A national postal operator is re-equipping its fulfilment halls and buys by open tender, 500 units a year. Pickers now walk to the shelves; in future the racks should come to them. It needs a low-profile mobile robot that drives under a loaded rack, lifts it, carries it and sets it down. At aisle crossings the rack must keep its heading while the robot turns beneath it.

Racks, floor codes and docks exist and stay. Each rack has a code under its middle, and the lanes have codes on their centre lines. The halls are dry but dusty, 5 to 40 °C, and people walk in them. One person must be able to free a dead robot and let its rack down. The operator's own mechanics do the repairs, so wear parts should be obtainable from several makers. The price aim is €25,000.

| Need | Target or limit |
|---|---|
| Payload, rack included | 600 kg, centre up to 100 mm off the middle and 1.0 m above the floor |
| Rack | 1,050 × 850 mm; corner legs only, 950 × 750 mm clear between them; underside 305 to 320 mm up |
| Rack's sockets | four, 40 mm wide and 20 mm deep, on a 370 mm square |
| Lift | legs at least 15 mm off the floor, within 5 s |
| Travel | 2 m/s; braking distance at most 2.5 m, laden |
| Quarter turn under a rack | within 4 s |
| Floor | out of flat by up to 2 mm under the robot |
| Robot's mass | at most 165 kg (mezzanine floors) |
| Running time | 6 h of mixed duty |
| Dock | 48 V; two contacts 100 mm apart, 71 mm above the floor |
| Safety | ISO 3691-4; detection of people to PL d; no finger traps at the lift |

# The design

## Fitting under 305 mm with an open middle

The lowest rack leaves 305 mm, and the sockets want studs almost 20 mm high. I put the deck's top at 280 mm and the studs' tips at 299. From the floor up come the base plate (30 to 36), cross beams (to 110), lift carriage (188 to 214), slewing ring (to 253), flange (to 268) and a 12 mm deck.

The middle stays open: one camera reads the floor, another reads the rack through a 140 mm opening in the deck. The wheel motors therefore lie along the axle and end 58 mm from the middle. Screws, posts and gears stand round the well.

Over bumper and socket cap the robot is 824 × 656 mm. Turning, its bumper's corner sweeps a radius of 458 mm; the legs' inner corners stand at √(475² + 375²) = 605 mm.

## What the load does

I aim at 132 kg for the robot, but my sum of the pieces is 141 kg, so I calculate with that: 741 kg, or 7.3 kN on the floor. Rolling takes about 182 N (2.5%).

With the load 100 mm forward, the front of three lift screws on a 200 mm radius carries two thirds of 6.3 kN, or 4.2 kN. A stop at 1.1 m/s² adds 600 × 1.1 × 0.8 m / 0.3 m = 1.8 kN. I design for 6 kN.

A rack whose centre is 100 mm off has it 127 mm inside the deck's rim and 0.7 m above the raised deck. It tips at 9.81 × 0.127 / 0.7 = 1.8 m/s², against 1.1 in a stop.

## Choices at the limits

| Question | Chosen | Rejected |
|---|---|---|
| Lift | three ball screws, one chain, one motor | Scissor: with arms at 10° it needs 6.3 / tan 10° = 36 kN. Central column: blocks the camera. Three servos: two more motors and reducers against the price. |
| Grip on the floor | drive wheels on bogies, loaded by the payload | Rigid axles: a 2 mm hollow can unload a drive wheel. Sprung drive wheels: 2 × 1,170 N would lift the empty robot, which weighs 1,380 N. |
| Deck | aluminium | Steel: 0.18 m² × 12 mm weighs 17 kg instead of 6, and the larger pack may need those 11 kg. |
| Shell | vacuum-formed ABS | Injection moulding: a large mould to pay off over 500 a year. Steel: screens the Wi-Fi aerials. |

## Six wheels on an old floor

Each rocker carries a drive wheel 185 mm ahead of its pivot and a caster behind it. Each front caster stands on a lever whose tail presses on that rocker through a die spring. The springs take up floor twist and return some of the braking load to the drive wheels. Laden and at rest, I estimate 1,330 N on a front caster, 1,170 on a drive wheel and 1,160 on a rear caster.

In the worst stop, with 2 mm of twist, a front caster sees an estimated 2,780 N. Its lever's spring then carries 2,780 × 99 / 234 = 1,180 N, and the pivot the sum, 4.0 kN. I take it at the middle of the lever's boss, 22 mm outside the frame's socket, which is on the safe side because caster and spring stand further in. That gives 88 N m, or 112 MPa in the pin's 20 mm shank. The pin is 42CrMo4; its fatigue life, with the notch at the shoulder and the thread's preload, has to be worked out.

## Lifting, turning and driving

| Axis | Needs | Has |
|---|---|---|
| Each wheel | 182 N × 0.09 m / 2 = 8 N m steady; 35 N m to start at 0.8 m/s² | 27 N m rated, 64 peak; 2 m/s at 2,550 rpm of the motor |
| Lift | 6.3 kN × 5 mm / (2π × 15) = 0.33 N m at the motor, before losses | 1.27 N m; 15 mm/s at 2,700 rpm |
| Turntable | 97 kg m², with the load 100 mm off, to 45°/s in 1 s = 76 N m, plus ring friction | 200 N m; 350:1 |

The wheel reducers' own output bearings carry the wheels. Angular-contact pairs carry the lift screws. Both lives are still to be confirmed from makers' tables.

Ball screws run backward, so a motor brake holds the load; the same property lets a dead robot lower its rack. Three 25 mm posts guide the carriage. Nuts and guides float until they are screwed fast, so they don't fight each other.

A guard on the carriage closes the shell's opening under the raised deck. Its four feet are spot welded inside it, as tabs bent from its own sheet would leave notches 24 mm wide and 16 high. The deck is 454 mm square, so it stays within the guard at every quarter turn; a larger one would overhang the shell and come down to within 6 mm of it. At other angles its corners still reach up to 52 mm over the shell, so the computer lowers the deck only within 1° of square. A floor with a glass shuts the well and turns with the deck.

## Making 500 a year without large tools

| Pieces | Material | Process and what it asks |
|---|---|---|
| Frame plates, rockers, levers | S235; levers S355 | laser cut, welded; tenons locate rails, walls and ribs |
| Seats of screws and posts | in the welded frame | milled and bored in one set-up, so the axes stand parallel |
| Carriage, flange, deck | 6061-T6 | routed from plate |
| Bearing towers, post sockets, guide housings | 6061-T6 | turned |
| Pivot pins; pinion | 42CrMo4; 16MnCr5 | turned; hobbed and hardened |
| Skirts, rear panel | DC01, 1.5 mm | laser cut and rolled, no press tools |
| Shell | ABS, 3 mm | vacuum formed with 3° of draft |
| Wheels | 6061-T6 hub, TPU tyre | turned; tyre moulded over a grooved rim |
| Charging block | acetal | milled |

Several wear parts are bought in common sizes: 7202 and 6202 bearings, 06B chain, ISO 10243 springs, and ball nuts to DIN 69051 but for their tapped flanges. Servos, reducers, slewing ring, casters, battery, drivers, scanner and computer are bought too.

## Power, stops and moving leads

A 48 V, 20 Ah pack feeds an 80 A fuse for the drives, 30 A for charging and 10 A for the 24 V converter. The bare dock contacts stay dead until the robot has docked. The stop buttons, bumper and scanner act on a safety controller that brakes the wheels, removes torque and drops the drive contactor. A key switch at the rear uses a small standby battery to free the wheels or let the deck sink.

Three leads go to the carriage, in a conduit outside the left rail. Its moving end travels from 28 mm below its fixed end to 32 above, so its length suffices. The other looms are tied to the structure, at least 10 mm from the chain. There are no hoses, and nothing on the deck is wired.

## Building from above

The welded frame stands upright throughout. In go the cameras, lift drive, screw towers and posts; then bogies and levers; then electrics, chain, charging block and battery. The carriage is built aside and lowered over the posts. Skirts, shell and deck close the robot. For service they come off in reverse order. Their screws are reached from above, except the rear panel's, which also hold the rear skirt and come out from behind. There is no hatch, so even a fuse costs the mechanic that work.

## Check against the brief

| Target | Verdict |
|---|---|
| 600 kg, off centre | missed in the worst stop: a front caster reaches about 95% of its 300 kg rating, and a rear caster lifts briefly. The laden stop must be gentler, so that every wheel stays down; the rate has to be worked out within the 2.5 m. Carrying 600 kg, and how far a rack sways on the deck, are to be tested |
| Under and between the rack | met: 47 mm each side, and 6 mm under the lowest rack, of which an uneven floor may take 2; that is tight |
| Turning clear of the legs | met: 458 against 605 mm |
| Sockets | met at nominal size: studs 39 mm wide, 19 high; that leaves only 0.5 mm all round for errors of pitch between rack and deck. The racks' tolerance must be asked of the operator, and the studs made slimmer if it is wider |
| Lift | time to be tested: 60 mm in 4 s plus ramps. Height missed under the highest rack: the deck rises 20 mm past its underside, but the front legs lose about 3 mm of that as the springs yield, and up to 2 to the floor. That leaves 15, and tyres and deck yield too, so the stroke must grow |
| 2 m/s | met by calculation: 2,550 of the motor's 3,000 rpm |
| Braking | 2² / (2 × 1.1) = 1.8 m at the present rate, and more with the gentler stop; to be tested, as the present rate needs friction of about 0.42 |
| Quarter turn | met by calculation: 90 / 45 + 1 s for the ramps = 3 s |
| 2 mm floor | met in travel: a front caster drops 99 × tan 2° = 3.5 mm |
| 165 kg | to be confirmed: the estimated 141 kg leaves 24 kg for the larger pack, second scanner and hand crank, and the pack's size is still open; my own 132 kg aim is missed unless weighing shows otherwise |
| 6 h | missed by the present pack: 960 Wh allows 160 W on average. The 24 V side can take 115 W, and laden travel at full speed 364 W before losses, so most of the shift must be waiting. The pack must hold more; the operator's duty decides how much. Its bay is full, so it needs denser cells or a further place, at a cost in mass and money. |
| Dock | met in position: contacts at ±50 mm, 71 mm up. The pack is 48 V too, but the operator must say whether the dock's charging voltage suits LiFePO4 cells |
| Safety | finger traps: closed in service between deck and shell, as the rim comes down 227 mm from the middle, or 229 at 1° off square, and the shell begins at 232. But only the navigation computer keeps the deck square, so a safety-rated check of its angle must be added. Missed in two places. If the robot dies in mid-turn and the deck is let down, its corners close on the shell from 66 mm to 6; how to square the deck by hand, or keep fingers out, has to be worked out. And the rising deck closes the 25 to 40 mm below the rack, 200 mm in from the rack's edge; once scanners cover all sides, the lift can wait until nobody stands there. Detection: missed to the sides and rear; scanner PL d, controller PL e, but the scanner looks forward only. Two such scanners at opposite corners, each seeing 270°, must replace it and cover all sides; their places by the casters have to be worked out. Conformity to be tested |
| Dead robot | missed as yet: the laden deck should sink at about 4 mm/s, which is to be tested. Once the rack stands, deck and carriage press with only 0.4 kN, or 0.02 N m at the motor; friction will probably keep the studs in their sockets, so the lift needs a hand crank, close enough to the key for one person to hold that and turn. The key also frees the wheels, but how one person then grips and moves the robot under a rack is still to be settled |
| Dust, 5 to 40 °C | to be tested; the lift screws' bearings and the slewing ring are sealed, and the screws have wipers, but the 4 mm gap round the guard lies open beside the deck, so dust can fall in |
| Wear parts | met for chain, springs and ball bearings; to be confirmed for casters, reducers, slewing ring and ball screws; missed for tyred wheels and pinion, which are our own; a second maker must be found for each, and the operator given the drawings |
| €25,000 | not costed, which must be done before the tender; the single lift motor, laser-cut frame, rolled skirts and formed shell serve it |

Open points, none of them in the model that follows:

- holding up release: finger protection in rescue and under the rack, safe check of the deck's angle, all-round scanners, gentler stop, longer lift stroke, hand crank, a way to move the dead robot, larger pack, the pivot pins' fatigue life, costing, the operator's answers on racks, dock and duty
- may follow: second makers for wheels and pinion

design.py (build123d, millimetres) builds the pieces and their assembly, and ends with product, the parts list, where each made piece names the folder of its shop programs. Its other words: bodies: what moves as one, the first standing still; joins: how the copies of a body hold; joints: a tree, each at 0 in the pose drawn; stops: copies that meet at the end of a range; couples: gears, screws, belts and cables; rolls: how it runs on the floor; springs: their two ends; cables: drawn only; order: each copy with the way it comes from, and how far; show: about six seconds of the product at work; along: threaded on before the wire is fixed; carries: the load of its use; yearly: how many are made in a year; spec: the ratings, loads, sizes and flows of such a product; drives: what moves each axis; tools: tool points with their payload; unit: two parts of one bought reducer or screw. Part 1 of 5:

FILE: design.py
"""Rack-lifting warehouse robot: two drive wheels on bogies with the rear casters, two front casters on sprung levers, a three-screw lift and a geared turntable.

Sizes and places are in the robot's own frame: x forward, y to its left, z up from the floor. HEADING stands it on the floor.
"""
import functools
import math
from collections import namedtuple

from build123d import *


HEADING = Rot(0, 0, -90)  # the robot faces -y

# ---- Shell
HALF_L, HALF_W, END_R, CORNER_R = 400, 317, 780, 75  # outline at the seam
SEAM_Z, SHOULDER_Z, SHELL_TOP = 165, 198, 262
SHOULDER_END, SHOULDER_SIDE = 60, 33  # how far the shoulder rolls in
SHELL_WALL, SHELL_DRAFT = 3, 3
TAB_Z, TAB_R = 78, 10
TAB = [(-175, SEAM_Z), (-135, TAB_Z), (12, TAB_Z), (108, SEAM_Z)]  # the side tab, x and z
LIGHT_Z, LIGHT_H, LIGHT_END_Y, LENS_T, LED_STEP = 185, 16, 205, 4, 12
LIGHT_CUTTER_R, LIGHT_CUTTER_IN = 12.5, 8.5  # the windows end in a slot cutter's radius
STOP_X, STOP_RING_D, STOP_CUP_D, STOP_CUP_DEPTH, STOP_RING_H, STOP_WELL_D, STOP_MOUTH_D = 240, 62, 52, 12, 7, 45, 56
FRONT_PILLAR, REAR_PILLAR, PILLAR_AF = (200, 262), (-257, 151), 14

# ---- Skirts, bumper and rear panel
SKIRT_INSET, SKIRT_T, SKIRT_TOP = 5, 1.5, 167
SKIRT_SPLIT_X = -60  # the joint of the two skirts, mostly behind the side tab
SKIRT_L, SKIRT_W, SKIRT_R, SKIRT_CORNER = (size - SKIRT_INSET for size in (HALF_L, HALF_W, END_R, CORNER_R))
LAND = 2  # flat between two rolled bends
FOOT_X, FOOT_L, FOOT_W, FOOT_SCREW_IN, FOOT_SCREW_PITCH = 182, 48, 22, 14, 28  # the skirts' feet
SLOT_Z, SLOT_HALF, SLOT_R = (112, 152), 260, 12  # scanner slot
EYE_Z, EYE_W, EYE_H = 94, 84, 18  # window of the obstacle camera
BUTTON_X, BUTTON_Z, BUTTON_D = (255, 218), 150, 19
BUMPER_Z, BUMPER_H, BUMPER_T, BUMPER_END_X = 49, 30, 16, 262
RAIL_STRIP_H, RAIL_STRIP_T, RAIL_SCREW_X = 20, 2, 272
CAP_L, CAP_SCREW_PITCH = 22, 14
BUMPER_LEAD_Y, BUMPER_LEAD_D = -75, 13  # lined to 11, which passes the lead's M8 plug, 10 across
BRACKET_Y, BRACKET_W, BRACKET_FOOT, BRACKET_T, BRACKET_SCREW_IN = 117, 20, 22, 2, 14
PANEL_HALF, PANEL_Z, PANEL_SCREW_Z = 135, (32, 135), 103
PANEL_OPENING_HALF, PANEL_OPENING_Z = 96, (38, 130)
VENT_Y, VENT_Z, VENT_L, VENT_H = 246, 106, 26, 6
CONTACT_Y, CONTACT_Z, CONTACT_W, CONTACT_H, CONTACT_T = 50, 71, 46, 40, 4
POCKET_W, POCKET_H, POCKET_R, POCKET_X = 60, 54, 5.5, 377
BLOCK_HALF, BLOCK_H, BLOCK_BACK_X, BLOCK_SCREWS, BLOCK_COUNTERBORE = 95, 70, 371, [(379, 87.5), (379, -87.5)], (8, 35)
SOCKET_Z, SOCKET_D, SOCKET_COLLAR_D, SOCKET_SEAT_X = 62, 22, 26, 390
RELEASE_Z, RELEASE_D, RELEASE_FACE = 88, 18, (16, 7)
PORT_Z, PORT_SCREW_Y, PORT_EYES_Y, PORT_EYE_D, PORT_USB_Y = 119, 58, (-34, 0), 15, 32
PORT_HEADS, PORT_HEAD_D = [(-47, 122), (-22, 111), (-13, 122), (14, 111), (19, 119), (46, 119)], 4  # the screws of the ports, y and z
REFLECTOR_Y, REFLECTOR_Z, REFLECTOR_SIZE = 106, 75, 36

# ---- Deck and turntable
DECK_TOP, DECK_T, DECK_SIZE, DECK_CORNER_R = 280, 12, 454, 90  # square, and within the guard at every quarter turn
WELL_D, DECK_PCD, DECK_EDGE = 140, 350, 1
DECK_UNDER_EDGE = 0.5  # broken for the hand
STUD_PITCH, STUD_D, STUD_TIP_D, STUD_H = 370, 39, 9, 19
HUB_PLATE_D, HUB_PLATE_BORE, HUB_PLATE_T = 372, 144, 15
MODULE, RING_TEETH, PINION_TEETH, BACKLASH = 2.5, 140, 20, 0.15
RING_BORE, RING_RACE_D, RING_H, RING_STEP, RING_FACE = 220, 273, 32, 7, 24
RING_INNER_PCD, RING_OUTER_PCD = 246, 306
PINION_W, PINION_ANGLE, TURN_RATIO = 26, 60, 50
HOME_AT, HOME_HEAD_H, HOME_GAP, DOWEL_D, DOWEL_L = (80, 46), 3.3, 1, 6, 20
DOWEL_HOLE_D, DOWEL_SLOT = 6.03, (8, 6.05)  # in the flange: a slip fit, and a radial slot's length and width
GUARD_SIZE, GUARD_R, GUARD_T, GUARD_Z, GUARD_GAP, GUARD_SEAM = (473, 456), 100, 1.5, (202.5, 264), 4, 1
GUARD_TAB_W, GUARD_TAB_L, GUARD_TAB_H, GUARD_SCREW_IN, GUARD_TAB_X, GUARD_TAB_Y = 20, 21, 14, 14, -100, 48  # the guard's feet
BEZEL_D, BEZEL_BORE, BEZEL_H = 108, 84, 6
WELL_FLOOR_D, WELL_FLOOR_T, WELL_FLOOR_PCD, WELL_GLASS_D, BEZEL_PCD = 170, 3, 157, 90, 100

# ---- Frame
BASE_Z, BASE_T, BASE_INSET, CAMERA_HOLE_D = 30, 6, 8.5, 70
RAIL_Y, RAIL_T, RAIL_TOP, RAIL_END, RAIL_FRONT_TOP, RAIL_WINDOW = 212, 6, 172, 210, 130, (56, 144)
RAIL_ARCH = [(45, 184), (-45, 184), (-100, RAIL_TOP)]  # carries the rail over its window
TENON_L, TENON_H, TENON_PLAY, RAIL_TENON_X, WALL_TENON_Y = 30, 5, 0.2, 180, 60
WALL_X, WALL_T, WALL_HALF = 230, 8, 158
RIB_T, RIBS_X = 4, (-66, -120)  # ribs, front wall, base and beds make two box beams; the third rib stands at the levers' pivots
PIVOT_PLATE_X, PIVOT_PLATE_TOP = (-RAIL_END, -106), 128  # doubles the rail from the rocker's pivot to the rear beam
LUG_Z, LUG_W, LUG_REACH, LUG_TENON = 108, 30, 29, 20
BED_T, REAR_BED_X, BED_TONGUE_HALF, FRONT_BED_X = 10, (-138, -62), 38, 160
SEAT_W, SEAT_DEPTH, SEAT_BORE, SEAT_SCREW_PITCH = 65.4, 1, 44, 52  # milled after welding, for bearing towers and post sockets
CLAMP_HOLES, CLAMP_D = [(198, 150), (-93, 55)], 10  # through beds and base, for the bolts that hold the frame while its seats are cut
WHEEL_NOTCH_X = (-105, 84)
CASTER_AT, CASTER_H, CASTER_BOLTS, CASTER_WELL_R, CASTER_WELL_X = (285, 215), 100, (60, 80), 75, 250
CASTER_WHEEL_D, CASTER_TRAIL, CASTER_WIDTH, CASTER_FORK_W, CASTER_AXLE_D, CASTER_CROWN, CASTER_TOP = 75, 22, 74, 14, 15, 2.5, (85, 100, 8)
BED_ARM_X, BED_ARM_Y = 374, (134, 161)  # the front bed's arms carry the tray
CASTER_PLATE_SIZE = (90, 100)
BATTERY_SHELF = [(-228, 110), (-228, 162), (-312, 162), (-312, 141), (-WALL_X - WALL_T, 141), (-WALL_X - WALL_T, 110)]
TIE_D, RAIL_TIES, BED_TIES = 8, [(-75, 160), (25, 172), (100, 150), (180, 126)], [(-150, 0)]  # holes for cable ties

# ---- Drives
WHEEL_D, WHEEL_W, WHEEL_Y, TYRE_T, RIM_T, WEB_T = 180, 50, 250, 8, 8, 10
WHEEL_PCD, WHEEL_PILOT_D, WHEEL_RATIO, RIM_GROOVE_W, RIM_GROOVE_DEPTH, RIM_GROOVE_IN = 48, 32, 12, 6, 2.5, 9
MOTOR_FACE_Y, HUB_GEAR_D, HUB_GEAR_L, HUB_GEAR_FLANGE, HUB_GEAR_BOLTS = 200, 80, 88, 96, 76
ROCKER_Y, ROCKER_T, ROCKER_X, ROCKER_SWING, ROCKER_Z, ROCKER_NOSE, ROCKER_CORNER = 232, 10, -185, 2.3, (34, 40, 140), 111, 5
LEVER_X, LEVER_BUMP, LEVER_DROOP, LEVER_HEEL, LEVER_TOE = 164, 3.5, 2, 117, 212
LEVER_KNEE, LEVER_BACK = [(122, 122), 54], [(54, 188), (125, 160)]  # its tail arches over the reducer
SPRING_AT, SPRING_Z, SPRING_D, SPRING_BORE, SPRING_FREE, SPRING_FITTED = (-70, 234), 92, 25, 12.5, 64, 63  # ISO 10243
SPRING_SEAT_T, SPRING_PILOT_L = 4, 18
PIVOT_Z, PIVOT_D, PIVOT_SHANK_D, PIVOT_THREAD, PIVOT_HEAD, PIVOT_SOCKET_D, PIVOT_SOCKET_L, END_PLAY = 70, 25, 20, 16, (32, 10), 34, 46, 0.3
BOSS_D, BOSS_L, BOSS_PROUD, BUSH_D, BUSH_L, BUSH_FLANGE_D, BUSH_FLANGE_T = 39, 40, 2, 30, 16, 35, 2
BUFFER_D, BUFFER_H, NOSE_BUFFER_X, HEEL_BUFFER_X, TOE_BUFFER_X = 25, 15, 98, 129, 199
Servo = namedtuple("Servo", "frame spigot pcd screw shaft shaft_l key stator_l brake_l encoder_l")
SERVO_750 = Servo(80, 70, 90, 6, 19, 35, 6, 86, 34, 22)  # 80 mm servo flange
SERVO_400 = Servo(60, 50, 70, 5, 14, 30, 5, 80, 34, 21)  # 60 mm servo flange
SERVO_FLANGE_T = 10

# ---- Lift
STROKE, OVERRUN = 60, 1
SCREW_CIRCLE_R, SCREW_D, SCREW_LEAD, SCREW_TOP, JOURNAL_D = 200, 20, 5, 265, 15
NUT_D, NUT_L, NUT_FLANGE_D, NUT_FLANGE_T, NUT_FLATS, NUT_PCD = 36, 42, 58, 10, 44, 47  # DIN 69051 form B
BEARING_D, BEARING_W = 35, 11  # 7202 and 6202
TOWER_TOP, TOWER_PCD, TOWER_BORE, TOWER_CAP_D, TOWER_CAP_T, CAP_GAP = 128, 48, 28, 62, 5, 0.6  # the cap bears on the outer rings alone
FLANGE_SIZE, FLANGE_CORNERS_D = 65, 86  # towers and sockets are turned from square bar
CHAIN_PITCH, ROLLER_D, CHAIN_INNER_W, CHAIN_OUTER_W, CHAIN_PLATE_H = 9.525, 6.35, 5.72, 11, 8.2  # ISO 606 06B
SPROCKET_TEETH, SPROCKET_T, SPROCKET_L, SPROCKET_TOP, KEY_W, KEY_L = 19, 5.3, 20, 156, 5, 16
LIFT_DRIVE_AT, LIFT_RATIO, IDLER_Y, IDLER_SLOT_X = (108, -165), 15, -85, (120, 138)
ANGLE_GEAR_SIZE, ANGLE_GEAR_DROP, ANGLE_GEAR_REACH, ANGLE_GEAR_SHOULDER, ANGLE_GEAR_SHAFT_D = 62, 48, 60, 17, 16
LIFT_BRACKET_X, LIFT_BRACKET_END_Y, LIFT_BRACKET_T, LIFT_BRACKET_SCREWS = (68, 150), -62, 6, [(80, 96), (108, 96), (136, 96)]
POSTS = [(-203, 0), (200, 96), (200, -96)]
POST_D, POST_PLAY, POST_SEAT, SOCKET_BODY_D, SOCKET_FLANGE_T, PILOT_H = 25, 0.12, 40, 44, 12, 4
GUIDE_D, GUIDE_L, GUIDE_FLANGE_D, GUIDE_FLANGE_T, GUIDE_PCD, GUIDE_LIP, GUIDE_FLOAT, LINER_D, LINER_L = 38, 55, 59, 5, 49, 5, 0.5, 30, 35
CARRIAGE_UNDER, CARRIAGE_Z, CARRIAGE_TOP, CARRIAGE_BORE, SPIGOT_H = 188, 204, 214, 150, 4  # nuts and reducer seat in pockets, at CARRIAGE_Z
CARRIAGE_OUTLINE = [(233, -129), (233, 129), (168, 129), (168, 219), (56, 219), (10, 175), (-58, 224), (-134, 224), (-160, 180), (-160, 34),
                    (-233, 34), (-233, -34), (-160, -34), (-160, -120), (-184, -156), (-184, -198), (-134, -224), (-58, -224), (70, -129)]
SWITCH_X, SWITCH_Z, SWITCH_D, FLAG_SCREWS, FLAG_T, FLAG_W, VANE = (-150, -194), 160, 12, [(-172, -168), (-172, -186)], 2, 14, 20  # lower and upper limit
CONDUIT_D, CLIP_W, CLIP_T, CLIP_REACH, CLIP_SPACER_L, RAIL_CLIP_AT, CARRIAGE_CLIP_AT = 18.5, 12, 1.5, 21, 14, (-114, 162), (140, 211)
CLIP_PLATE_T, CLIP_PLATE_PITCH, CLIP_PLATE_REACH = 4, 24, 30

# ---- Cameras and electrics
BRIDGE_TOP, BRIDGE_HALF, BRIDGE_W, BRIDGE_T, BRIDGE_FOOT_X, BRIDGE_SCREWS = 150, 55, 84, 4, (-86, 77), [(70, 25), (70, -25), (-78, 25), (-78, -25)]
CAMERA_SIZE, CAMERA_SCREW_PITCH = 29, 40
LAMP_D, LAMP_H, LAMP_BORE, LAMP_PCD, LAMP_SPACER, GLASS_D, GLASS_T, GASKET_T = 104, 16, 66, 93, 70, 74, 3, 1
RING_LIGHT_D, RING_LIGHT_BORE, RING_LIGHT_PCD, RING_LIGHT_PLUGS, BOARD_T = 84, 42, 75, [(23, 23), (23, -23)], 1.6
TRAY_T, TRAY_WEB_X, TRAY_TOP, TRAY_BACK_X, TRAY_SHELF_Y, TRAY_SCREWS = 2, 334, 158, 244, (-200, 138), [(348, 148), (365, 148)]
TRAY_GROMMET_AT, TRAY_GROMMET_D, ROOF_FLANGE, ROOF_SCREW_Y, ROOF_SCREW_Z, ACCESS_D = (274, 3), 25, 21, (70, 200), 141, 10
LIGHT_PLUG_AT, LIGHT_PLUG_SIZE, LIGHT_PLUG_Z, LIGHT_SOCKET_SCREWS = (255, -3), (14, 28), 248, 48
BOARD_AT, BOARD_SIZE, BOARD_SCREW_IN, STANDOFF_L = (283, -118), (74, 150), 5, 10
# The board's plugs: where each stands along its rear edge (y), its right end and its left end (x).
REAR_PLUGS = {"supply": -58, "lamps": -69, "start": -84, "drivers": -99, "safety": -116, "charge coil": -133, "switches": -148}
RIGHT_PLUGS, LEFT_PLUGS = {"lights": 290}, {"computer": 269}
COMPUTER_AT, COMPUTER_SIZE, COMPUTER_SCREWS = (283, 86), (74, 78, 42), (30, 92)
COMPUTER_PORT_X, COMPUTER_PORT_Z = (-14, 0, 14), (16, 32)  # all on its right side, out of the way of the lift
SCANNER_X, SCANNER_SIZE, SCANNER_Z, SCANNER_GAP = 309, 80, (118, 152, 213), 1.5  # the 80 x 80 x 95 case of the smallest PL d scanners
SCANNER_BRACKET_T, SCANNER_BRACKET_W, SCANNER_FOOT_X, SCANNER_SCREW_PITCH, SCANNER_SCREW_Z = 3, 60, 289, 40, (178, 204)
EYE_X, EYE_SCREW_PITCH = (366, 391), 60
BATTERY_X, BATTERY_SIZE, STRAP_W, STRAP_T, STRAP_SCREW_Y = -289, (98, 278, 212), 40, 3, 153
TERMINAL_GUARD_X, TERMINAL_GUARD_T, TERMINAL_GUARD_SIZE, TERMINAL_GUARD_SCREW = -340, 2, (19, 270, 100), (-352, 80)
PAD_W, PAD_T, PAD_SQUEEZE = 10, 5, 1.5
DECK_DRIVER, WHEEL_DRIVER, DRIVER_SIZE, DRIVER_SCREWS, DRIVER_PORTS = (-182, 112), (103, 125), (80, 130, 34), (50, 140), (56, 16, 8)  # ports: between rows, pitch, count
DRIVE_CONTACTOR, CHARGE_CONTACTOR, CONTACTOR_D, CONTACTOR_H, CONTACTOR_SCREWS, CONTACTOR_STUDS = (-182, -113), (-182, -157), 42, 52, 56, 22
FUSE_AT, BUS_AT, BLOCK_SCREW_PITCH, BLOCK_STUD_PITCH, STUD_BLOCK_H = (-182, -52), (-182, -78), 70, 14, 22
CONVERTER_AT, SAFETY_AT, CASE_SIZE, CASE_SCREWS, CASE_PORTS = (283, 72), (283, -62), (70, 96, 32), (50, 108), (48, 15, 6)
BRAKE_BATTERY_AT, BRAKE_BATTERY_W = (345, 20), 30
BRAKE_FUSE_AT, BRAKE_FUSE_SIZE = (345, 105), (16, 30, 22)
RELAY_AT, RELAY_SIZE = (-93, -103), (50, 50, 32)  # on the rear bed
RESISTOR_AT, RESISTOR_SIZE = (-45, 68), (40, 146, 20)  # y and z on the front rib, which takes its heat
EAR_T, EAR_W, PORT_H = 4, 10, 8  # the units' mounting ears; their sockets and studs

# ---- Standard sizes
COARSE = {3: 0.5, 4: 0.7, 5: 0.8, 6: 1, 8: 1.25, 10: 1.5, 12: 1.75, 16: 2}
CLEAR = {3: 3.4, 4: 4.5, 5: 5.5, 6: 6.6, 8: 9, 10: 11, 12: 13.5}
CLINCH_HOLE, PRESS = 5.4, 0.04  # hole of an M4 clinch nut; interference of the bronze bushes
EDGE_BREAK = 0.3  # on cut edges that a hand meets: milled on base plate and rockers, brushed in the flat on skirts, rear panel and tray
UP, DOWN, FORWARD, BACK, LEFT, RIGHT, FLIP = (0, 0, 1), (0, 0, -1), (1, 0, 0), (-1, 0, 0), (0, 1, 0), (0, -1, 0), Rot(180, 0, 0)
ON, UNDER = (Align.CENTER, Align.CENTER, Align.MIN), (Align.CENTER, Align.CENTER, Align.MAX)

# ---- Sizes that follow
BASE_TOP, AXLE_Z, SKIRT_Z = BASE_Z + BASE_T, WHEEL_D / 2, BASE_Z - SKIRT_T
SHELF_Z = CASTER_H + BED_T
SEAT_Z = SHELF_Z - SEAT_DEPTH
DECK_Z = DECK_TOP - DECK_T
HUB_PLATE_Z = DECK_Z - HUB_PLATE_T
PIVOT_Y = ROCKER_Y - BOSS_PROUD - BUSH_FLANGE_T  # the face of the pivot socket
LEVER_TAIL_Z = SPRING_Z + SPRING_FITTED + SPRING_SEAT_T
CHAIN_Z, SPROCKET_Z = SPROCKET_TOP - SPROCKET_T / 2, SPROCKET_TOP - SPROCKET_L
SPROCKET_R = CHAIN_PITCH / 2 / math.sin(math.pi / SPROCKET_TEETH)
BEARING_Z = TOWER_TOP - 2 * BEARING_W
LIFT_GEAR_Z = SPROCKET_Z - ANGLE_GEAR_SHOULDER
GUIDE_Z = CARRIAGE_TOP - GUIDE_L
SOCKET_TOP, POST_TOP = GUIDE_Z - OVERRUN, GUIDE_Z + GUIDE_LIP + LINER_L + STROKE + OVERRUN
POST_Z = SOCKET_TOP - POST_SEAT
BATTERY_Z = BASE_TOP + PAD_T - PAD_SQUEEZE
ARC_X = SKIRT_L - SKIRT_R  # centre of the skirt's end arc
SKIRT_ANGLE = math.degrees(math.asin((SKIRT_W - SKIRT_CORNER) / math.hypot(SKIRT_R - SKIRT_CORNER, LAND)) - math.atan2(LAND, SKIRT_R - SKIRT_CORNER))
SKIRT_FLAT_X = ARC_X + (SKIRT_R - SKIRT_CORNER) * math.cos(math.radians(SKIRT_ANGLE)) - LAND * math.sin(math.radians(SKIRT_ANGLE))


# ---- Patterns and features
def polar(r, angle):
    return r * math.cos(math.radians(angle)), r * math.sin(math.radians(angle))


def circle(pcd, count, start=0, about=(0, 0)):
    return [(about[0] + x, about[1] + y) for x, y in (polar(pcd / 2, start + 360 * k / count) for k in range(count))]


def corners(x, y, about=(0, 0)):
    """Four points at plus and minus x and y: front left, front right, rear left, rear right."""
    return [(about[0] + i * x, about[1] + j * y) for i in (1, -1) for j in (1, -1)]


def pair(dx, dy, about=(0, 0)):
    return [(about[0] + s * dx / 2, about[1] + s * dy / 2) for s in (1, -1)]


def both_sides(*spots):
    return [(x, side * y) for x, y in spots for side in (1, -1)]


def placed(place, spots):
    return [tuple((place * Pos(*spot)).position)[:2] for spot in spots]


def at(spots, z):
    return [(x, y, z) for x, y in spots]


def facing(point, way, x_dir=None):
    return Plane(point, x_dir=x_dir, z_dir=way).location


# kind: "plain" (d as drilled), "sunk" (for a countersunk screw of size d), "tap" (through), "blind" (tapped to depth)
Holes = namedtuple("Holes", "kind d mouths way depth pitch", defaults=[None])


def drill(rows):
    """Cuts rows of holes in the part that is being built."""
    for kind, d, mouths, way, depth, _ in rows:
        with Locations([facing(mouth, way) for mouth in mouths]):
            Cylinder((CLEAR[d] if kind == "sunk" else d) / 2, depth, align=ON, mode=Mode.SUBTRACT)
            if kind == "sunk":
                Cone(1.12 * d, d / 2, 0.62 * d, align=ON, mode=Mode.SUBTRACT)
            if kind == "blind":
                core, floor = (d - COARSE[d]) / 2, depth + 3 * COARSE[d]
                Cylinder(core, floor, align=ON, mode=Mode.SUBTRACT)
                with Locations((0, 0, floor)):
                    Cone(core, 0, 0.6 * core, align=ON, mode=Mode.SUBTRACT)


def broken(profile):
    """A half section (radius, z), with each corner that has a third number chamfered by it."""
    points = []
    for before, corner, after in zip(profile[-1:] + profile, profile, profile[1:] + profile[:1]):
        here = Vector(*corner[:2])
        sides = (before, after) if len(corner) > 2 else ()
        points += [tuple(here + (Vector(*side[:2]) - here).normalized() * corner[2])[:2] for side in sides] or [corner]
    return points


def turned(profile, holes=()):
    """A round piece about z from its half section, with its holes."""
    with BuildPart() as piece:
        with BuildSketch(Plane.XZ):
            Polygon(*broken(profile), align=None)
        revolve(axis=Axis.Z)
        drill(holes)
    return piece.part


def turned_bar(section, profile, holes=()):
    """A piece turned from a square or hexagon bar, whose flats stay."""
    ends = [corner[1] for corner in profile]
    with BuildPart() as piece:
        extrude(Pos(0, 0, min(ends)) * section, max(ends) - min(ends), dir=UP)
        add(turned(profile), mode=Mode.INTERSECT)
        drill(holes)
    return piece.part


def hexagon(across):
    with BuildSketch() as sketch:
        RegularPolygon(across / 2, 6, major_radius=False)
    return sketch.face()


def square(size):
    return Face(Wire.make_rect(size, size))


def sleeve(bore, d, length, edge=0.3):
    return [(bore / 2, 0, edge), (d / 2, 0, edge), (d / 2, length, edge), (bore / 2, length, edge)]


def strip(start, heading, steps, left, right):
    """The face between two offsets of a line that runs from start; a step is a length, or (radius, angle to the left)."""
    here, sides = Vector(*start), ([], [])
    across = lambda angle: Vector(*polar(1, angle + 90))
    for step in steps:
        if isinstance(step, tuple):
            radius = math.copysign(*step)
            centre = here + across(heading) * radius
            for side, offset in zip(sides, (left, right)):
                side.append(Edge.make_three_point_arc(*(centre + across(heading + step[1] * f) * (offset - radius) for f in (0, 0.5, 1))))
            heading += step[1]
            here = centre - across(heading) * radius
        else:
            there = here + Vector(*polar(step, heading))
            for side, offset in zip(sides, (left, right)):
                side.append(Edge.make_line(here + across(heading) * offset, there + across(heading) * offset))
            here = there
    ends = [Edge.make_line(sides[0][k] @ t, sides[1][k] @ t) for k, t in ((0, 0), (-1, 1))]
    face = Face(Wire([ends[0], *sides[0], ends[1], *sides[1][::-1]]))
    return face if face.normal_at().Z > 0 else -face


def folded(start, heading, legs, t):
    """The section of a sheet with square bends of inner radius t; legs are (centre-line length to the corner, turn)."""
    radius, steps, behind = 1.5 * t, [], 0
    for length, turn in legs:
        ahead = radius if turn else 0
        steps += [length - behind - ahead] + ([(radius, turn)] if turn else [])
        behind = ahead
    return strip(start, heading, steps, t / 2, -t / 2)


def plan(half_l, half_w, end_r, corner_r):
    """The robot's outline: straight sides, arched ends and round corners."""
    angle = math.degrees(math.asin((half_w - corner_r) / (end_r - corner_r)))
    centre = Vector(half_l - end_r, 0) + Vector(*polar(end_r - corner_r, angle))
    a, b, c = (centre + Vector(*polar(corner_r, turn)) for turn in (angle, (angle + 90) / 2, 90))
    low = lambda v: Vector(v.X, -v.Y)
    half = [Edge.make_three_point_arc(low(c), low(b), low(a)), Edge.make_three_point_arc(low(a), (half_l, 0), a),
            Edge.make_three_point_arc(a, b, c), Edge.make_line(c, (-c.X, c.Y))]
    return Face(Wire(half + [edge.rotate(Axis.Z, 180) for edge in half]))


def inset_plan(inset):
    return plan(HALF_L - inset, HALF_W - inset, END_R - inset, CORNER_R - inset)


def skirt_band(end_x, inner, outer):
    """A band round the front from x = end_x on both sides, between two distances out from the skirt's face."""
    side, corner = SKIRT_FLAT_X - end_x, (SKIRT_CORNER, 90 - SKIRT_ANGLE)
    return strip((end_x, -SKIRT_W), 0, [side, corner, LAND, (SKIRT_R, 2 * SKIRT_ANGLE), LAND, corner, side], -inner, -outer)


def on_end(y, z, out=0):
    """A place on the skirt's arched end: z points outward, y up."""
    angle = math.degrees(math.asin(y / SKIRT_R))
    x, y = polar(SKIRT_R + out, angle)
    return facing((ARC_X + x, y, z), polar(1, angle), polar(1, angle + 90))


def on_side(x, side, z, out=0):
    """A place on the skirt's flat left (1) or right (-1) side: z points outward, y up."""
    return facing((x, side * (SKIRT_W + out), z), (0, side, 0), (-side, 0, 0))


def pierce(places, shape):
    """Cuts a flat shape through a skirt or panel, square to it."""
    for place in places:
        extrude(place * shape, 5, both=True, mode=Mode.SUBTRACT)


def break_edges(sheet, t, size, which=Select.ALL):
    """Chamfers the cut edges, on both faces, of the sheet that is being built."""
    normals = {}
    for face in sheet.faces():
        for edge in face.edges():
            normals.setdefault(edge, []).append(face.normal_at(edge @ 0.5))
    square_edges = [edge for edge in sheet.edges(which).sort_by(SortBy.LENGTH, reverse=True) if normals[edge][0].dot(normals[edge][-1]) < 0.9]
    if size:
        chamfer([edge for edge in square_edges if not math.isclose(edge.length, t, rel_tol=0.05)], size)


def disc(d):
    return Face(Wire.make_circle(d / 2))


def oblong(w, h, r):
    with BuildSketch() as sketch:
        RectangleRounded(w, h, r)
    return sketch.face()


def arched_window(half, z0, z1, r):
    """The cutter of a wide window in the skirt's end, with every edge square to the sheet."""
    angle, inner = math.degrees(math.asin((half - 2 * r) / SKIRT_R)), half - 2 * r
    x, y = polar(SKIRT_R, -angle)
    with BuildPart() as cutter:
        extrude(Pos(ARC_X + x, y, z0) * strip((0, 0), 90 - angle, [(SKIRT_R, 2 * angle)], 5, -5), z1 - z0)
        for side in (1, -1):
            extrude(on_end(side * inner, (z0 + z1) / 2) * oblong(4 * r, z1 - z0, r), 4, both=True)
    return cutter.part


def gear(teeth):
    """Involute spur teeth of 20 degrees, the first on +x."""
    pitch = MODULE * teeth / 2
    base, root, tip = pitch * math.cos(math.radians(20)), pitch - 1.25 * MODULE, pitch + MODULE
    involute = lambda r: math.tan(math.acos(base / r)) - math.acos(base / r)
    half = lambda r: math.degrees((math.pi * MODULE - 2 * BACKLASH) / (4 * pitch) + involute(pitch) - involute(max(r, base)))
    foot, edges = max(root, base), []
    for k in range(teeth):
        middle = 360 * k / teeth
        for side in (-1, 1):
            flank = [polar(r, middle + side * half(r)) for r in (foot, (2 * foot + tip) / 3, tip)]
            edges.append(Edge.make_three_point_arc(*flank))
            if foot > root:
                edges.append(Edge.make_line(polar(root, middle + side * half(root)), flank[0]))
        edges.append(Edge.make_three_point_arc(*(polar(tip, middle + s * half(tip)) for s in (-1, 0, 1))))
        edges.append(Edge.make_three_point_arc(*(polar(root, middle + a) for a in (half(root), 180 / teeth, 360 / teeth - half(root)))))
    face = Face(Wire(edges))
    return face if face.normal_at().Z > 0 else -face


def keyed_bore(d, width=KEY_W):
    """A bore with a DIN 6885 keyway on +x."""
    with BuildSketch() as sketch:
        Circle(d / 2)
        Rectangle(d / 2 + 0.46 * width, width, align=(Align.MIN, Align.CENTER))
    return sketch.face()


# ---- Where things stand
SCREWS = circle(2 * SCREW_CIRCLE_R, 3)
NUTS = [Pos(*spot, CARRIAGE_Z) * Rot(0, 0, 120 * k) for k, spot in enumerate(SCREWS)]
NUT_HOLES = [polar(NUT_PCD / 2, angle) for angle in (45, 90, 135, 225, 270, 315)]
PINION_AT = polar(MODULE * (RING_TEETH + PINION_TEETH) / 2, PINION_ANGLE)
CASTERS, PILLARS = corners(*CASTER_AT), both_sides(FRONT_PILLAR, REAR_PILLAR)
CASTER_HOLES = corners(CASTER_BOLTS[0] / 2, CASTER_BOLTS[1] / 2)
DRIVES = [facing((0, 0, AXLE_Z), (0, side, 0), (1, 0, 0)) for side in (1, -1)]  # z runs outward along the axle
NOSE_BUFFERS, HEEL_BUFFERS, TOE_BUFFERS = (both_sides((x, ROCKER_Y + ROCKER_T / 2)) for x in (NOSE_BUFFER_X, HEEL_BUFFER_X, TOE_BUFFER_X))
CLAMPS, CLIP_PLATE_SCREWS = both_sides(*CLAMP_HOLES), pair(CLIP_PLATE_PITCH, 0)
HUB_GEAR_HOLES = corners(HUB_GEAR_BOLTS / 2, HUB_GEAR_BOLTS / 2)
ANGLE_GEAR_HOLES = circle(SERVO_400.pcd, 4, 45)
LAMP_HOLES = circle(LAMP_PCD, 4, 45)
ENDS = [Location(), Rot(0, 0, 180)]  # front and rear
REAR = ENDS[1]
SKIRT_FEET = [end * on_side(FOOT_X, side, BASE_TOP, -SKIRT_T) for end in ENDS for side in (1, -1)]
FOOT_HOLES = [(x, 0, -FOOT_SCREW_IN) for x, _ in pair(FOOT_SCREW_PITCH, 0)]
SKIRT_SCREWS = [spot for foot in SKIRT_FEET for spot in placed(foot, FOOT_HOLES)]
BRACKETS = [end * on_end(y, BASE_TOP, -SKIRT_T - 0.1) for end in ENDS for y in (BRACKET_Y, -BRACKET_Y)]
BRACKET_SCREWS = [tuple((place * Pos(0, 0, -BRACKET_SCREW_IN)).position)[:2] for place in BRACKETS]
DRIVERS, CONTACTORS = [DECK_DRIVER, WHEEL_DRIVER], [DRIVE_CONTACTOR, CHARGE_CONTACTOR]
DRIVER_HOLES = corners(DRIVER_SCREWS[0] / 2, DRIVER_SCREWS[1] / 2)
CASE_HOLES, BRAKE_BATTERY_HOLES = corners(CASE_SCREWS[0] / 2, CASE_SCREWS[1] / 2), pair(0, CASE_SCREWS[1])
COMPUTER_HOLES = corners(COMPUTER_SCREWS[0] / 2, COMPUTER_SCREWS[1] / 2)
BRAKE_FUSE_HOLES, RELAY_HOLES, RESISTOR_HOLES = (pair(0, size[1] + EAR_W) for size in (BRAKE_FUSE_SIZE, RELAY_SIZE, RESISTOR_SIZE))
RELAY_SCREWS, TERMINAL_GUARD_SCREWS = placed(Pos(*RELAY_AT), RELAY_HOLES), both_sides(TERMINAL_GUARD_SCREW)
BOARD_HOLES = corners(*(size / 2 - BOARD_SCREW_IN for size in BOARD_SIZE))
ELECTRIC_SCREWS = [spot for centres, holes in ((DRIVERS, DRIVER_HOLES), (CONTACTORS, pair(CONTACTOR_SCREWS, 0)), ((FUSE_AT, BUS_AT), pair(BLOCK_SCREW_PITCH, 0)),
                                               ((CONVERTER_AT, SAFETY_AT), CASE_HOLES), ([BRAKE_BATTERY_AT], BRAKE_BATTERY_HOLES), ([BRAKE_FUSE_AT], BRAKE_FUSE_HOLES))
                   for centre in centres for spot in placed(Pos(*centre), holes)]
SEAT_HOLES = corners(SEAT_SCREW_PITCH / 2, SEAT_SCREW_PITCH / 2)
FRONT_SEATS, REAR_SEATS = [SCREWS[0], *POSTS[1:]], [*SCREWS[1:], POSTS[0]]
SEAT_TURN = {centre: Rot(0, 0, 90 * (centre == POSTS[0])) for centre in SCREWS + POSTS}  # each seat is a shallow groove right across its bed
LIGHT_SOCKET_HOLES = pair(0, LIGHT_SOCKET_SCREWS, LIGHT_PLUG_AT)
SCANNER_FOOT_SCREWS = pair(0, SCANNER_SCREW_PITCH, (SCANNER_FOOT_X + 7, 0))
EYE_SCREWS = pair(0, EYE_SCREW_PITCH, (sum(EYE_X) / 2, 0))
GUARD_TABS = [*(Pos(GUARD_SIZE[0] / 2, y) for y in (GUARD_TAB_Y, -GUARD_TAB_Y)), *(Pos(GUARD_TAB_X, side * GUARD_SIZE[1] / 2) * Rot(0, 0, 90 * side) for side in (1, -1))]  # x points outward
GUARD_SCREWS = [spot for tab in GUARD_TABS for spot in placed(tab, [(-GUARD_SCREW_IN, 0)])]


def chain_run(idler_x):
    """Each sprocket's centre, sense, angle at which the chain meets it, wrap, and the straight that follows."""
    wheels = [*((spot, 1) for spot in SCREWS), (LIFT_DRIVE_AT, 1), ((idler_x, IDLER_Y), -1)]
    spans = []
    for (a, sense_a), (b, sense_b) in zip(wheels, wheels[1:] + wheels[:1]):
        distance, shift = math.dist(a, b), (sense_a - sense_b) * SPROCKET_R
        spans.append((math.degrees(math.atan2(b[1] - a[1], b[0] - a[0]) + math.asin(shift / distance)), math.sqrt(distance**2 - shift**2)))
    return [(centre, sense, before[0] - 90 * sense, sense * (after[0] - before[0]) % 360, after[1])
            for (centre, sense), before, after in zip(wheels, spans[-1:] + spans, spans)]


def chain_links(idler_x):
    return sum(wrap * SPROCKET_TEETH / 360 + straight / CHAIN_PITCH for *_, wrap, straight in chain_run(idler_x))


# The idler stands where an even number of links is taut.
CHAIN_LINKS = 2 * round(chain_links(sum(IDLER_SLOT_X) / 2) / 2)
IDLER_X = min((IDLER_SLOT_X[0] + k / 10 for k in range(10 * (IDLER_SLOT_X[1] - IDLER_SLOT_X[0]))), key=lambda x: abs(chain_links(x) - CHAIN_LINKS))


def chain_layout():
    """The rollers' centres, and each sprocket's place, turned so that its teeth lie between them."""
    rollers, sprockets, lead = [], [], 0
    for centre, sense, meets, wrap, straight in chain_run(IDLER_X):
        step, seated = 360 / SPROCKET_TEETH, wrap * SPROCKET_TEETH / 360
        sprockets.append(Pos(*centre) * Rot(0, 0, meets + sense * lead * step))
        while lead < seated + straight / CHAIN_PITCH and len(rollers) < CHAIN_LINKS:
            angle = meets + sense * min(lead, seated) * step
            rollers.append(Vector(*centre) + Vector(*polar(SPROCKET_R, angle)) + Vector(*polar(max(lead - seated, 0) * CHAIN_PITCH, angle + 90 * sense)))
            lead += 1
        lead -= seated + straight / CHAIN_PITCH
    return rollers, sprockets


ROLLERS, SPROCKETS = chain_layout()


# ---- Frame: laser-cut plates, tenoned and MIG welded
BASE_HOLES = [Holes("tap", d, at(spots, BASE_T), DOWN, BASE_T) for d, spots in (
    (4, ELECTRIC_SCREWS + LAMP_HOLES + BRACKET_SCREWS + placed(REAR, BLOCK_SCREWS) + TERMINAL_GUARD_SCREWS), (5, SKIRT_SCREWS + BRIDGE_SCREWS[:2]),
    (6, NOSE_BUFFERS + HEEL_BUFFERS + TOE_BUFFERS), (8, PILLARS[:2]))]
BASE_CLAMP_HOLES = [Holes("plain", CLAMP_D, at(CLAMPS, 0), UP, BASE_T)]


def base_blank():
    with BuildSketch() as blank:
        add(inset_plan(BASE_INSET))
        with Locations(both_sides((sum(WHEEL_NOTCH_X) / 2, RAIL_Y + RAIL_T + 1 + 60))):  # wheel notches
            RectangleRounded(WHEEL_NOTCH_X[1] - WHEEL_NOTCH_X[0], 120, 12, mode=Mode.SUBTRACT)
        for spots, d in ((CASTERS, 2 * CASTER_WELL_R), ([(0, 0)], CAMERA_HOLE_D)):
            with Locations(spots):
                Circle(d / 2, mode=Mode.SUBTRACT)
        with Locations(corners(HALF_L, HALF_W)):  # the caster wells are open to the corners
            for x, y in ((CASTER_AT[0], CASTER_AT[1] - CASTER_WELL_R), (CASTER_WELL_X, CASTER_AT[1])):
                Rectangle(2 * (HALF_L - x), 2 * (HALF_W - y), mode=Mode.SUBTRACT)
        with Locations(corners(RAIL_TENON_X, RAIL_Y + RAIL_T / 2)):
            Rectangle(TENON_L + 2 * TENON_PLAY, RAIL_T + 2 * TENON_PLAY, mode=Mode.SUBTRACT)
        for spots, t in ((corners(WALL_X + WALL_T / 2, WALL_TENON_Y), WALL_T), (both_sides(*((x, WALL_TENON_Y) for x in (LEVER_X, *RIBS_X))), RIB_T)):
            with Locations(spots):
                Rectangle(t + 2 * TENON_PLAY, TENON_L + 2 * TENON_PLAY, mode=Mode.SUBTRACT)
    return blank.face()


def plate(blank, t, holes=()):
    with BuildPart() as piece:
        extrude(blank, t, dir=UP)
        drill(holes)
    return piece.part


def make_base_plate():
    return plate(base_blank(), BASE_T, BASE_HOLES + BASE_CLAMP_HOLES)


RAIL_HOLES = [Holes("tap", SWITCH_D, [(x, SWITCH_Z, RAIL_T) for x in SWITCH_X], DOWN, RAIL_T, 1),
              Holes("tap", 5, at(placed(Pos(*RAIL_CLIP_AT), CLIP_PLATE_SCREWS), RAIL_T), DOWN, RAIL_T)]


def rail_blank():
    with BuildSketch() as blank:
        Polygon((RAIL_END, BASE_TOP), (RAIL_END, RAIL_FRONT_TOP), *RAIL_ARCH, (-RAIL_END, RAIL_TOP), (-RAIL_END, BASE_TOP), align=None)
        fillet([v for v in blank.vertices() if v.Y > SHELF_Z], 8)
        with Locations((0, BASE_TOP)):  # the drive motor passes here
            RectangleRounded(2 * RAIL_WINDOW[0], 2 * (RAIL_WINDOW[1] - BASE_TOP), 16, mode=Mode.SUBTRACT)
        with Locations(pair(2 * RAIL_TENON_X, 0, (0, BASE_TOP))):
            Rectangle(TENON_L, 2 * TENON_H)
        with Locations((NOSE_BUFFER_X, LUG_Z + BED_T / 2)):
            Rectangle(LUG_TENON + 2 * TENON_PLAY, BED_T + 2 * TENON_PLAY, mode=Mode.SUBTRACT)
        for spots, d in (([(LEVER_X, PIVOT_Z), (ROCKER_X, PIVOT_Z)], PIVOT_SOCKET_D + TENON_PLAY), (LIFT_BRACKET_SCREWS, CLEAR[6]), (RAIL_TIES, TIE_D)):
            with Locations(spots):
                Circle(d / 2, mode=Mode.SUBTRACT)
    return blank.face()


def make_side_rail():
    return plate(rail_blank(), RAIL_T, RAIL_HOLES)


def pivot_plate_blank():
    back, front = PIVOT_PLATE_X
    with BuildSketch() as blank:
        Polygon((back, BASE_TOP), (front, BASE_TOP), (front, PIVOT_PLATE_TOP), (back, PIVOT_PLATE_TOP), align=None)
        fillet(blank.vertices().group_by(Axis.Y)[-1], 20)
        with Locations((ROCKER_X, PIVOT_Z)):
            Circle((PIVOT_SOCKET_D + TENON_PLAY) / 2, mode=Mode.SUBTRACT)
    return blank.face()


def make_pivot_plate():
    return plate(pivot_plate_blank(), RAIL_T)


STOP_LUG_HOLES = [Holes("tap", 6, [(0, NOSE_BUFFERS[0][1] - RAIL_Y - RAIL_T, BED_T)], DOWN, BED_T)]


def stop_lug_blank():
    """Stands out from the rail, whose face is y = 0, with the buffer that stops the rocker's rise."""
    with BuildSketch() as blank:
        Rectangle(LUG_W, LUG_REACH, align=(Align.CENTER, Align.MIN))
        fillet(blank.vertices().group_by(Axis.Y)[-1], 10)
        Rectangle(LUG_TENON, 2 * TENON_H)
    return blank.face()


def make_stop_lug():
    return plate(stop_lug_blank(), BED_T, STOP_LUG_HOLES)


def wall_blank(half=WALL_HALF):
    with BuildSketch() as blank:
        with Locations((0, BASE_TOP)):
            Rectangle(2 * half, CASTER_H - BASE_TOP, align=(Align.CENTER, Align.MIN))
        with Locations(pair(2 * WALL_TENON_Y, 0, (0, BASE_TOP))):
            Rectangle(TENON_L, 2 * TENON_H)
    return blank.face()


def make_cross_wall():
    return plate(wall_blank(), WALL_T)


def cross_rib_blank():
    with BuildSketch() as blank:
        add(wall_blank(RAIL_Y))
        with Locations([(y, CASTER_H) for _, y in SCREWS[1:]]):  # run-out for the boring of the seats
            RectangleRounded(SEAT_BORE - 10, 6, 2, mode=Mode.SUBTRACT)
    return blank.face()


def make_cross_rib():
    return plate(cross_rib_blank(), RIB_T)


PIVOT_RIB_HOLES = [Holes("tap", 4, at(placed(Pos(*RESISTOR_AT) * Rot(0, 0, 90), RESISTOR_HOLES), RIB_T), DOWN, RIB_T)]


def pivot_rib_blank():
    """Its ends fork round the pivot sockets."""
    with BuildSketch() as blank:
        add(wall_blank(RAIL_Y))
        with Locations(pair(2 * PIVOT_Y, 0, (0, PIVOT_Z))):
            Rectangle(2 * PIVOT_SOCKET_L, PIVOT_SOCKET_D + TENON_PLAY, mode=Mode.SUBTRACT)
    return blank.face()


def make_pivot_rib():
    return plate(pivot_rib_blank(), RIB_T, PIVOT_RIB_HOLES)


def seat_taps(seats):
    return Holes("tap", 6, at([spot for centre in seats for spot in placed(Pos(*centre), SEAT_HOLES)], BED_T - SEAT_DEPTH), DOWN, BED_T - SEAT_DEPTH)

def bed(blank, seats, holes):
    """The top of a box beam, with the seats of the lift."""
    with BuildPart() as piece:
        extrude(blank, BED_T, dir=UP)
        with Locations([Pos(*centre, BED_T) * SEAT_TURN[centre] for centre in seats]):
            Box(SEAT_W + 20, SEAT_W, SEAT_DEPTH, align=UNDER, mode=Mode.SUBTRACT)
        drill([seat_taps(seats), *holes])
    return piece.part


FRONT_BED_HOLES = [Holes("tap", 5, at(both_sides(*TRAY_SCREWS), BED_T), DOWN, BED_T)]
REAR_BED_HOLES = [Holes("tap", d, at(spots, BED_T), DOWN, BED_T) for d, spots in ((4, RELAY_SCREWS), (5, BRIDGE_SCREWS[2:]))]


def front_bed_blank(stock=0):
    """Its arms reach forward between the casters. The bores are cut smaller by stock."""
    inner, outer = BED_ARM_Y
    half = [(WALL_X + WALL_T, inner), (BED_ARM_X, inner), (BED_ARM_X, outer), (RAIL_END, outer), (RAIL_END, RAIL_Y), (FRONT_BED_X, RAIL_Y)]
    with BuildSketch() as blank:
        Polygon(*half, *((x, -y) for x, y in half[::-1]), align=None)
        fillet([v for v in blank.vertices() if round(abs(v.Y)) != RAIL_Y], 8)
        for spots, d in ((FRONT_SEATS, SEAT_BORE - 2 * stock), (CLAMPS[:2], CLAMP_D)):
            with Locations(spots):
                Circle(d / 2, mode=Mode.SUBTRACT)
    return blank.face()


def make_front_bed():
    return bed(front_bed_blank(), FRONT_SEATS, FRONT_BED_HOLES)


def rear_bed_blank(stock=0):
    """Its tongue reaches back to the rear wall. The bores are cut smaller by stock."""
    back, front = REAR_BED_X
    half = [(front, RAIL_Y), (back, RAIL_Y), (back, BED_TONGUE_HALF), (-WALL_X - WALL_T, BED_TONGUE_HALF)]
    with BuildSketch() as blank:
        Polygon(*half, *((x, -y) for x, y in half[::-1]), align=None)
        fillet([v for v in blank.vertices() if (round(v.X), round(abs(v.Y))) == half[2]], 8)
        for spots, d in ((REAR_SEATS, SEAT_BORE - 2 * stock), (CLAMPS[2:] + BED_TIES, CLAMP_D)):
            with Locations(spots):
                Circle(d / 2, mode=Mode.SUBTRACT)
    return blank.face()


def make_rear_bed():
    return bed(rear_bed_blank(), REAR_SEATS, REAR_BED_HOLES)


SHELF_HOLES = [Holes("tap", d, at([spot], BED_T), DOWN, BED_T) for d, spot in ((6, (BATTERY_X, STRAP_SCREW_Y)), (8, REAR_PILLAR))]


def shelf_blank():
    """Beside the battery, for its strap and a pillar of the shell."""
    with BuildSketch() as blank:
        Polygon(*BATTERY_SHELF, align=None)
        fillet(blank.vertices(), 4)
    return blank.face()


def make_battery_shelf():
    return plate(shelf_blank(), BED_T, SHELF_HOLES)


# ---- Bogies and wheels
# Each rocker has a drive wheel 185 ahead of its pivot and a rear caster 122 behind it. Each front caster stands on a lever, whose tail presses on that rocker
# through a die spring. The springs take up the floor's twist, and pass part of the weight that braking throws forward back onto the drive wheels.
# With 600 kg a front caster bears 1330 N, a drive wheel 1170, a rear caster 1160 and a spring 550. The tipping lines lie 185 behind the middle and 208 ahead of it.
def travel(x, pivot_x, swing):
    """How far the corner of a rocker or lever at x rises or falls in its swing."""
    return round((abs(x - pivot_x) - ROCKER_CORNER) * math.tan(math.radians(swing)), 1)


def caster_arm(sense):
    """The corners of a rocker or lever round its caster plate, from above to below; sense is 1 at the front."""
    neck, tip = (CASTER_AT[0] + side * CASTER_PLATE_SIZE[0] / 2 for side in (-1, 1))
    return [(sense * x, z) for x, z in ((neck + 10, ROCKER_Z[2]), (tip - 5, SHELF_Z + 12), (tip - 5, SHELF_Z), (neck, SHELF_Z), (neck, AXLE_Z))]


def arm_blank(outline, pivot_x):
    with BuildSketch() as blank:
        Polygon(*outline, align=None)
        fillet([v for v in blank.vertices() if round(v.Y) != SHELF_Z], ROCKER_CORNER)
        with Locations((pivot_x, PIVOT_Z)):
            Circle((BOSS_D + TENON_PLAY) / 2, mode=Mode.SUBTRACT)
    return blank.face()


def rocker_blank(stock=0):
    """Seen from the side. Its nose swings between two buffers. The bore for the reducer is cut smaller by stock and bored."""
    (bottom, belly, top), half, rise = ROCKER_Z, HUB_GEAR_FLANGE / 2 + 4, travel(ROCKER_NOSE, ROCKER_X, ROCKER_SWING)
    droop, bump, ledge, back = BASE_TOP + BUFFER_H + rise, LUG_Z - BUFFER_H - rise, SPRING_Z - SPRING_SEAT_T, SPRING_AT[0] - SPRING_D / 2 - ROCKER_CORNER
    outline = [(half, bottom), (half + 14, droop), (ROCKER_NOSE, droop), (ROCKER_NOSE, bump), (half + 24, bump), (half, top), (-half, top), (-half, ledge), (back, ledge),
               (ROCKER_X + 30, top), *caster_arm(-1), (ROCKER_X - 19, belly), (ROCKER_X + 19, belly), (back, belly + 5), (-half, bottom)]
    with BuildSketch() as blank:
        add(arm_blank(outline, ROCKER_X))
        with Locations((0, AXLE_Z)):
            Circle(HUB_GEAR_D / 2 - stock, mode=Mode.SUBTRACT)
    return blank.face()


ROCKER_HOLES = [Holes("plain", CLEAR[8], at(placed(Pos(0, AXLE_Z), HUB_GEAR_HOLES), ROCKER_T), DOWN, ROCKER_T)]


def make_rocker():
    return plate(rocker_blank(), ROCKER_T, ROCKER_HOLES)


def lever_blank():
    """Seen from the side. Its heel meets a buffer as the caster rises, and its toe as it falls."""
    heel, toe = (BASE_TOP + BUFFER_H + travel(x, LEVER_X, swing) for x, swing in ((LEVER_HEEL, LEVER_BUMP), (LEVER_TOE, LEVER_DROOP)))
    (knee, arch), tip, belly = LEVER_KNEE, SPRING_AT[0] - SPRING_D / 2 - ROCKER_CORNER, ROCKER_Z[1]
    outline = [(LEVER_HEEL, heel), knee, (arch, LEVER_TAIL_Z), (tip, LEVER_TAIL_Z), (tip, LEVER_TAIL_Z + 16), *LEVER_BACK, *caster_arm(1),
               (LEVER_TOE, toe), (LEVER_X + 22, toe), (LEVER_X + 14, belly), (LEVER_X - 14, belly), (LEVER_X - 22, heel)]
    return arm_blank(outline[::-1], LEVER_X)


def make_front_lever():
    return plate(lever_blank(), ROCKER_T)


SPRING_PILOT_R, SPRING_SEAT_H = SPRING_BORE / 2 - 0.25, SPRING_SEAT_T + SPRING_PILOT_L
SPRING_SEAT = [(0, 0), (SPRING_D / 2, 0, 0.5), (SPRING_D / 2, SPRING_SEAT_T, 0.3), (SPRING_PILOT_R, SPRING_SEAT_T), (SPRING_PILOT_R, SPRING_SEAT_H, 1), (0, SPRING_SEAT_H)]


def make_spring_seat():
    """Its pilot keeps the spring when the wheels hang."""
    return turned(SPRING_SEAT)


BOSS = sleeve(BUSH_D, BOSS_D, BOSS_L, 0.5)


def make_rocker_boss():
    return turned(BOSS)


CASTER_PLATE_HOLES = [Holes("tap", 8, at(CASTER_HOLES, BED_T), DOWN, BED_T)]


def caster_plate_blank():
    return oblong(*CASTER_PLATE_SIZE, 10)


def make_caster_plate():
    return plate(caster_plate_blank(), BED_T, CASTER_PLATE_HOLES)


# The pin is a shoulder bolt: its shank fits the socket, and its shoulder, at z = 0, is drawn against the socket's face.
PIN_L, SHANK_L = BOSS_L + 2 * BUSH_FLANGE_T + END_PLAY, 18
PIN_THREAD = (4 - PIVOT_SOCKET_L, -SHANK_L - 4)
PIN = [(0, PIN_THREAD[0]), (PIVOT_THREAD / 2, PIN_THREAD[0], 1.4), (PIVOT_THREAD / 2, PIN_THREAD[1]), (6.5, PIN_THREAD[1]), (6.5, -SHANK_L), (PIVOT_SHANK_D / 2 - 0.015, -SHANK_L, 0.5),
       (PIVOT_SHANK_D / 2 - 0.015, 0), (PIVOT_D / 2 - 0.035, 0, 0.5), (PIVOT_D / 2 - 0.035, PIN_L), (19, PIN_L), (19, PIN_L + PIVOT_HEAD[1], 2.5), (0, PIN_L + PIVOT_HEAD[1])]


def make_pivot_pin():
    return turned_bar(hexagon(PIVOT_HEAD[0]), PIN)


PIVOT_BORE_L = SHANK_L + 3
PIVOT_SOCKET = [(PIVOT_THREAD / 2, -PIVOT_SOCKET_L), (PIVOT_SOCKET_D / 2, -PIVOT_SOCKET_L, 0.5), (PIVOT_SOCKET_D / 2, 0, 0.5), (PIVOT_SHANK_D / 2, 0, 0.3),
                (PIVOT_SHANK_D / 2, -PIVOT_BORE_L), (PIVOT_THREAD / 2, -PIVOT_BORE_L - 1)]


def make_pivot_socket():
    return turned(PIVOT_SOCKET)


RIM_R, WEB_Z = WHEEL_D / 2 - TYRE_T, MOTOR_FACE_Y + HUB_GEAR_L - WHEEL_Y
RIM = [(RIM_R, 0), *(corner for z in (RIM_GROOVE_IN, WHEEL_W - RIM_GROOVE_IN - RIM_GROOVE_W) for corner in (
    (RIM_R, z), (RIM_R - RIM_GROOVE_DEPTH, z), (RIM_R - RIM_GROOVE_DEPTH, z + RIM_GROOVE_W), (RIM_R, z + RIM_GROOVE_W))), (RIM_R, WHEEL_W)]
HUB = [(RIM_R - RIM_T, 0, 1), *RIM, (RIM_R - RIM_T, WHEEL_W, 1), (RIM_R - RIM_T, WEB_Z + WEB_T),
       (WHEEL_PILOT_D / 2, WEB_Z + WEB_T, 0.5), (WHEEL_PILOT_D / 2, WEB_Z, 1), (RIM_R - RIM_T, WEB_Z, 2)]
HUB_HOLES = [Holes("plain", CLEAR[8], at(circle(WHEEL_PCD, 6), WEB_Z + WEB_T), DOWN, WEB_T)]


def make_wheel_hub():
    return turned(HUB, HUB_HOLES)


def make_tyre():
    """Moulded on the hub, with a slight crown. It bonds to the primed rim; the rim's knurl keys it against creep, and two grooves against walking off."""
    with BuildPart() as tyre:
        with BuildSketch(Plane.XZ) as section:
            Polygon((WHEEL_D / 2 - 0.5, 0), (WHEEL_D / 2, WHEEL_W / 2), (WHEEL_D / 2 - 0.5, WHEEL_W), *RIM[::-1], align=None)
            fillet(section.vertices().group_by(Axis.X)[-2], 2.5)
        revolve(axis=Axis.Z)
    return tyre.part


# ---- Lift
# The six seats are milled and bored in one set-up of the welded frame, bolted down through beds and base, so screws and posts stand parallel.
# Ball nuts and guides float on the carriage, and are screwed fast once it has been run down on them.
PILOT_R = SEAT_BORE / 2 - 0.025
TOWER_H, TOWER_FLOOR = TOWER_TOP - CAP_GAP - SEAT_Z, BEARING_Z - SEAT_Z
TOWER = [(TOWER_BORE / 2, TOWER_FLOOR - 5, 0.3), (PILOT_R, TOWER_FLOOR - 5, 1), (PILOT_R, 0), (FLANGE_CORNERS_D / 2, 0), (FLANGE_CORNERS_D / 2, TOWER_H),
         (BEARING_D / 2, TOWER_H, 0.5), (BEARING_D / 2, TOWER_FLOOR), (TOWER_BORE / 2, TOWER_FLOOR)]
CAP_HOLES = circle(TOWER_PCD, 4)
TOWER_HOLES = [Holes("plain", CLEAR[6], at(SEAT_HOLES, TOWER_H), DOWN, TOWER_H), Holes("blind", 4, at(CAP_HOLES, TOWER_H), DOWN, 12)]


def make_bearing_tower():
    return turned_bar(square(FLANGE_SIZE), TOWER, TOWER_HOLES)


def ring_blank(d, bore):
    with BuildSketch() as blank:
        Circle(d / 2)
        Circle(bore / 2, mode=Mode.SUBTRACT)
    return blank.face()


TOWER_CAP = (TOWER_CAP_D, TOWER_BORE + 1)
TOWER_CAP_HOLES = [Holes("sunk", 4, at(CAP_HOLES, TOWER_CAP_T), DOWN, TOWER_CAP_T)]


def make_bearing_cap():
    return plate(ring_blank(*TOWER_CAP), TOWER_CAP_T, TOWER_CAP_HOLES)


SPACER_L = SPROCKET_Z - TOWER_TOP  # one above the bearings and one below, which covers the end of the thread
SPACER = sleeve(JOURNAL_D + 0.1, 21, SPACER_L)


def make_screw_spacer():
    return turned(SPACER)


SOCKET_H = SOCKET_TOP - SEAT_Z
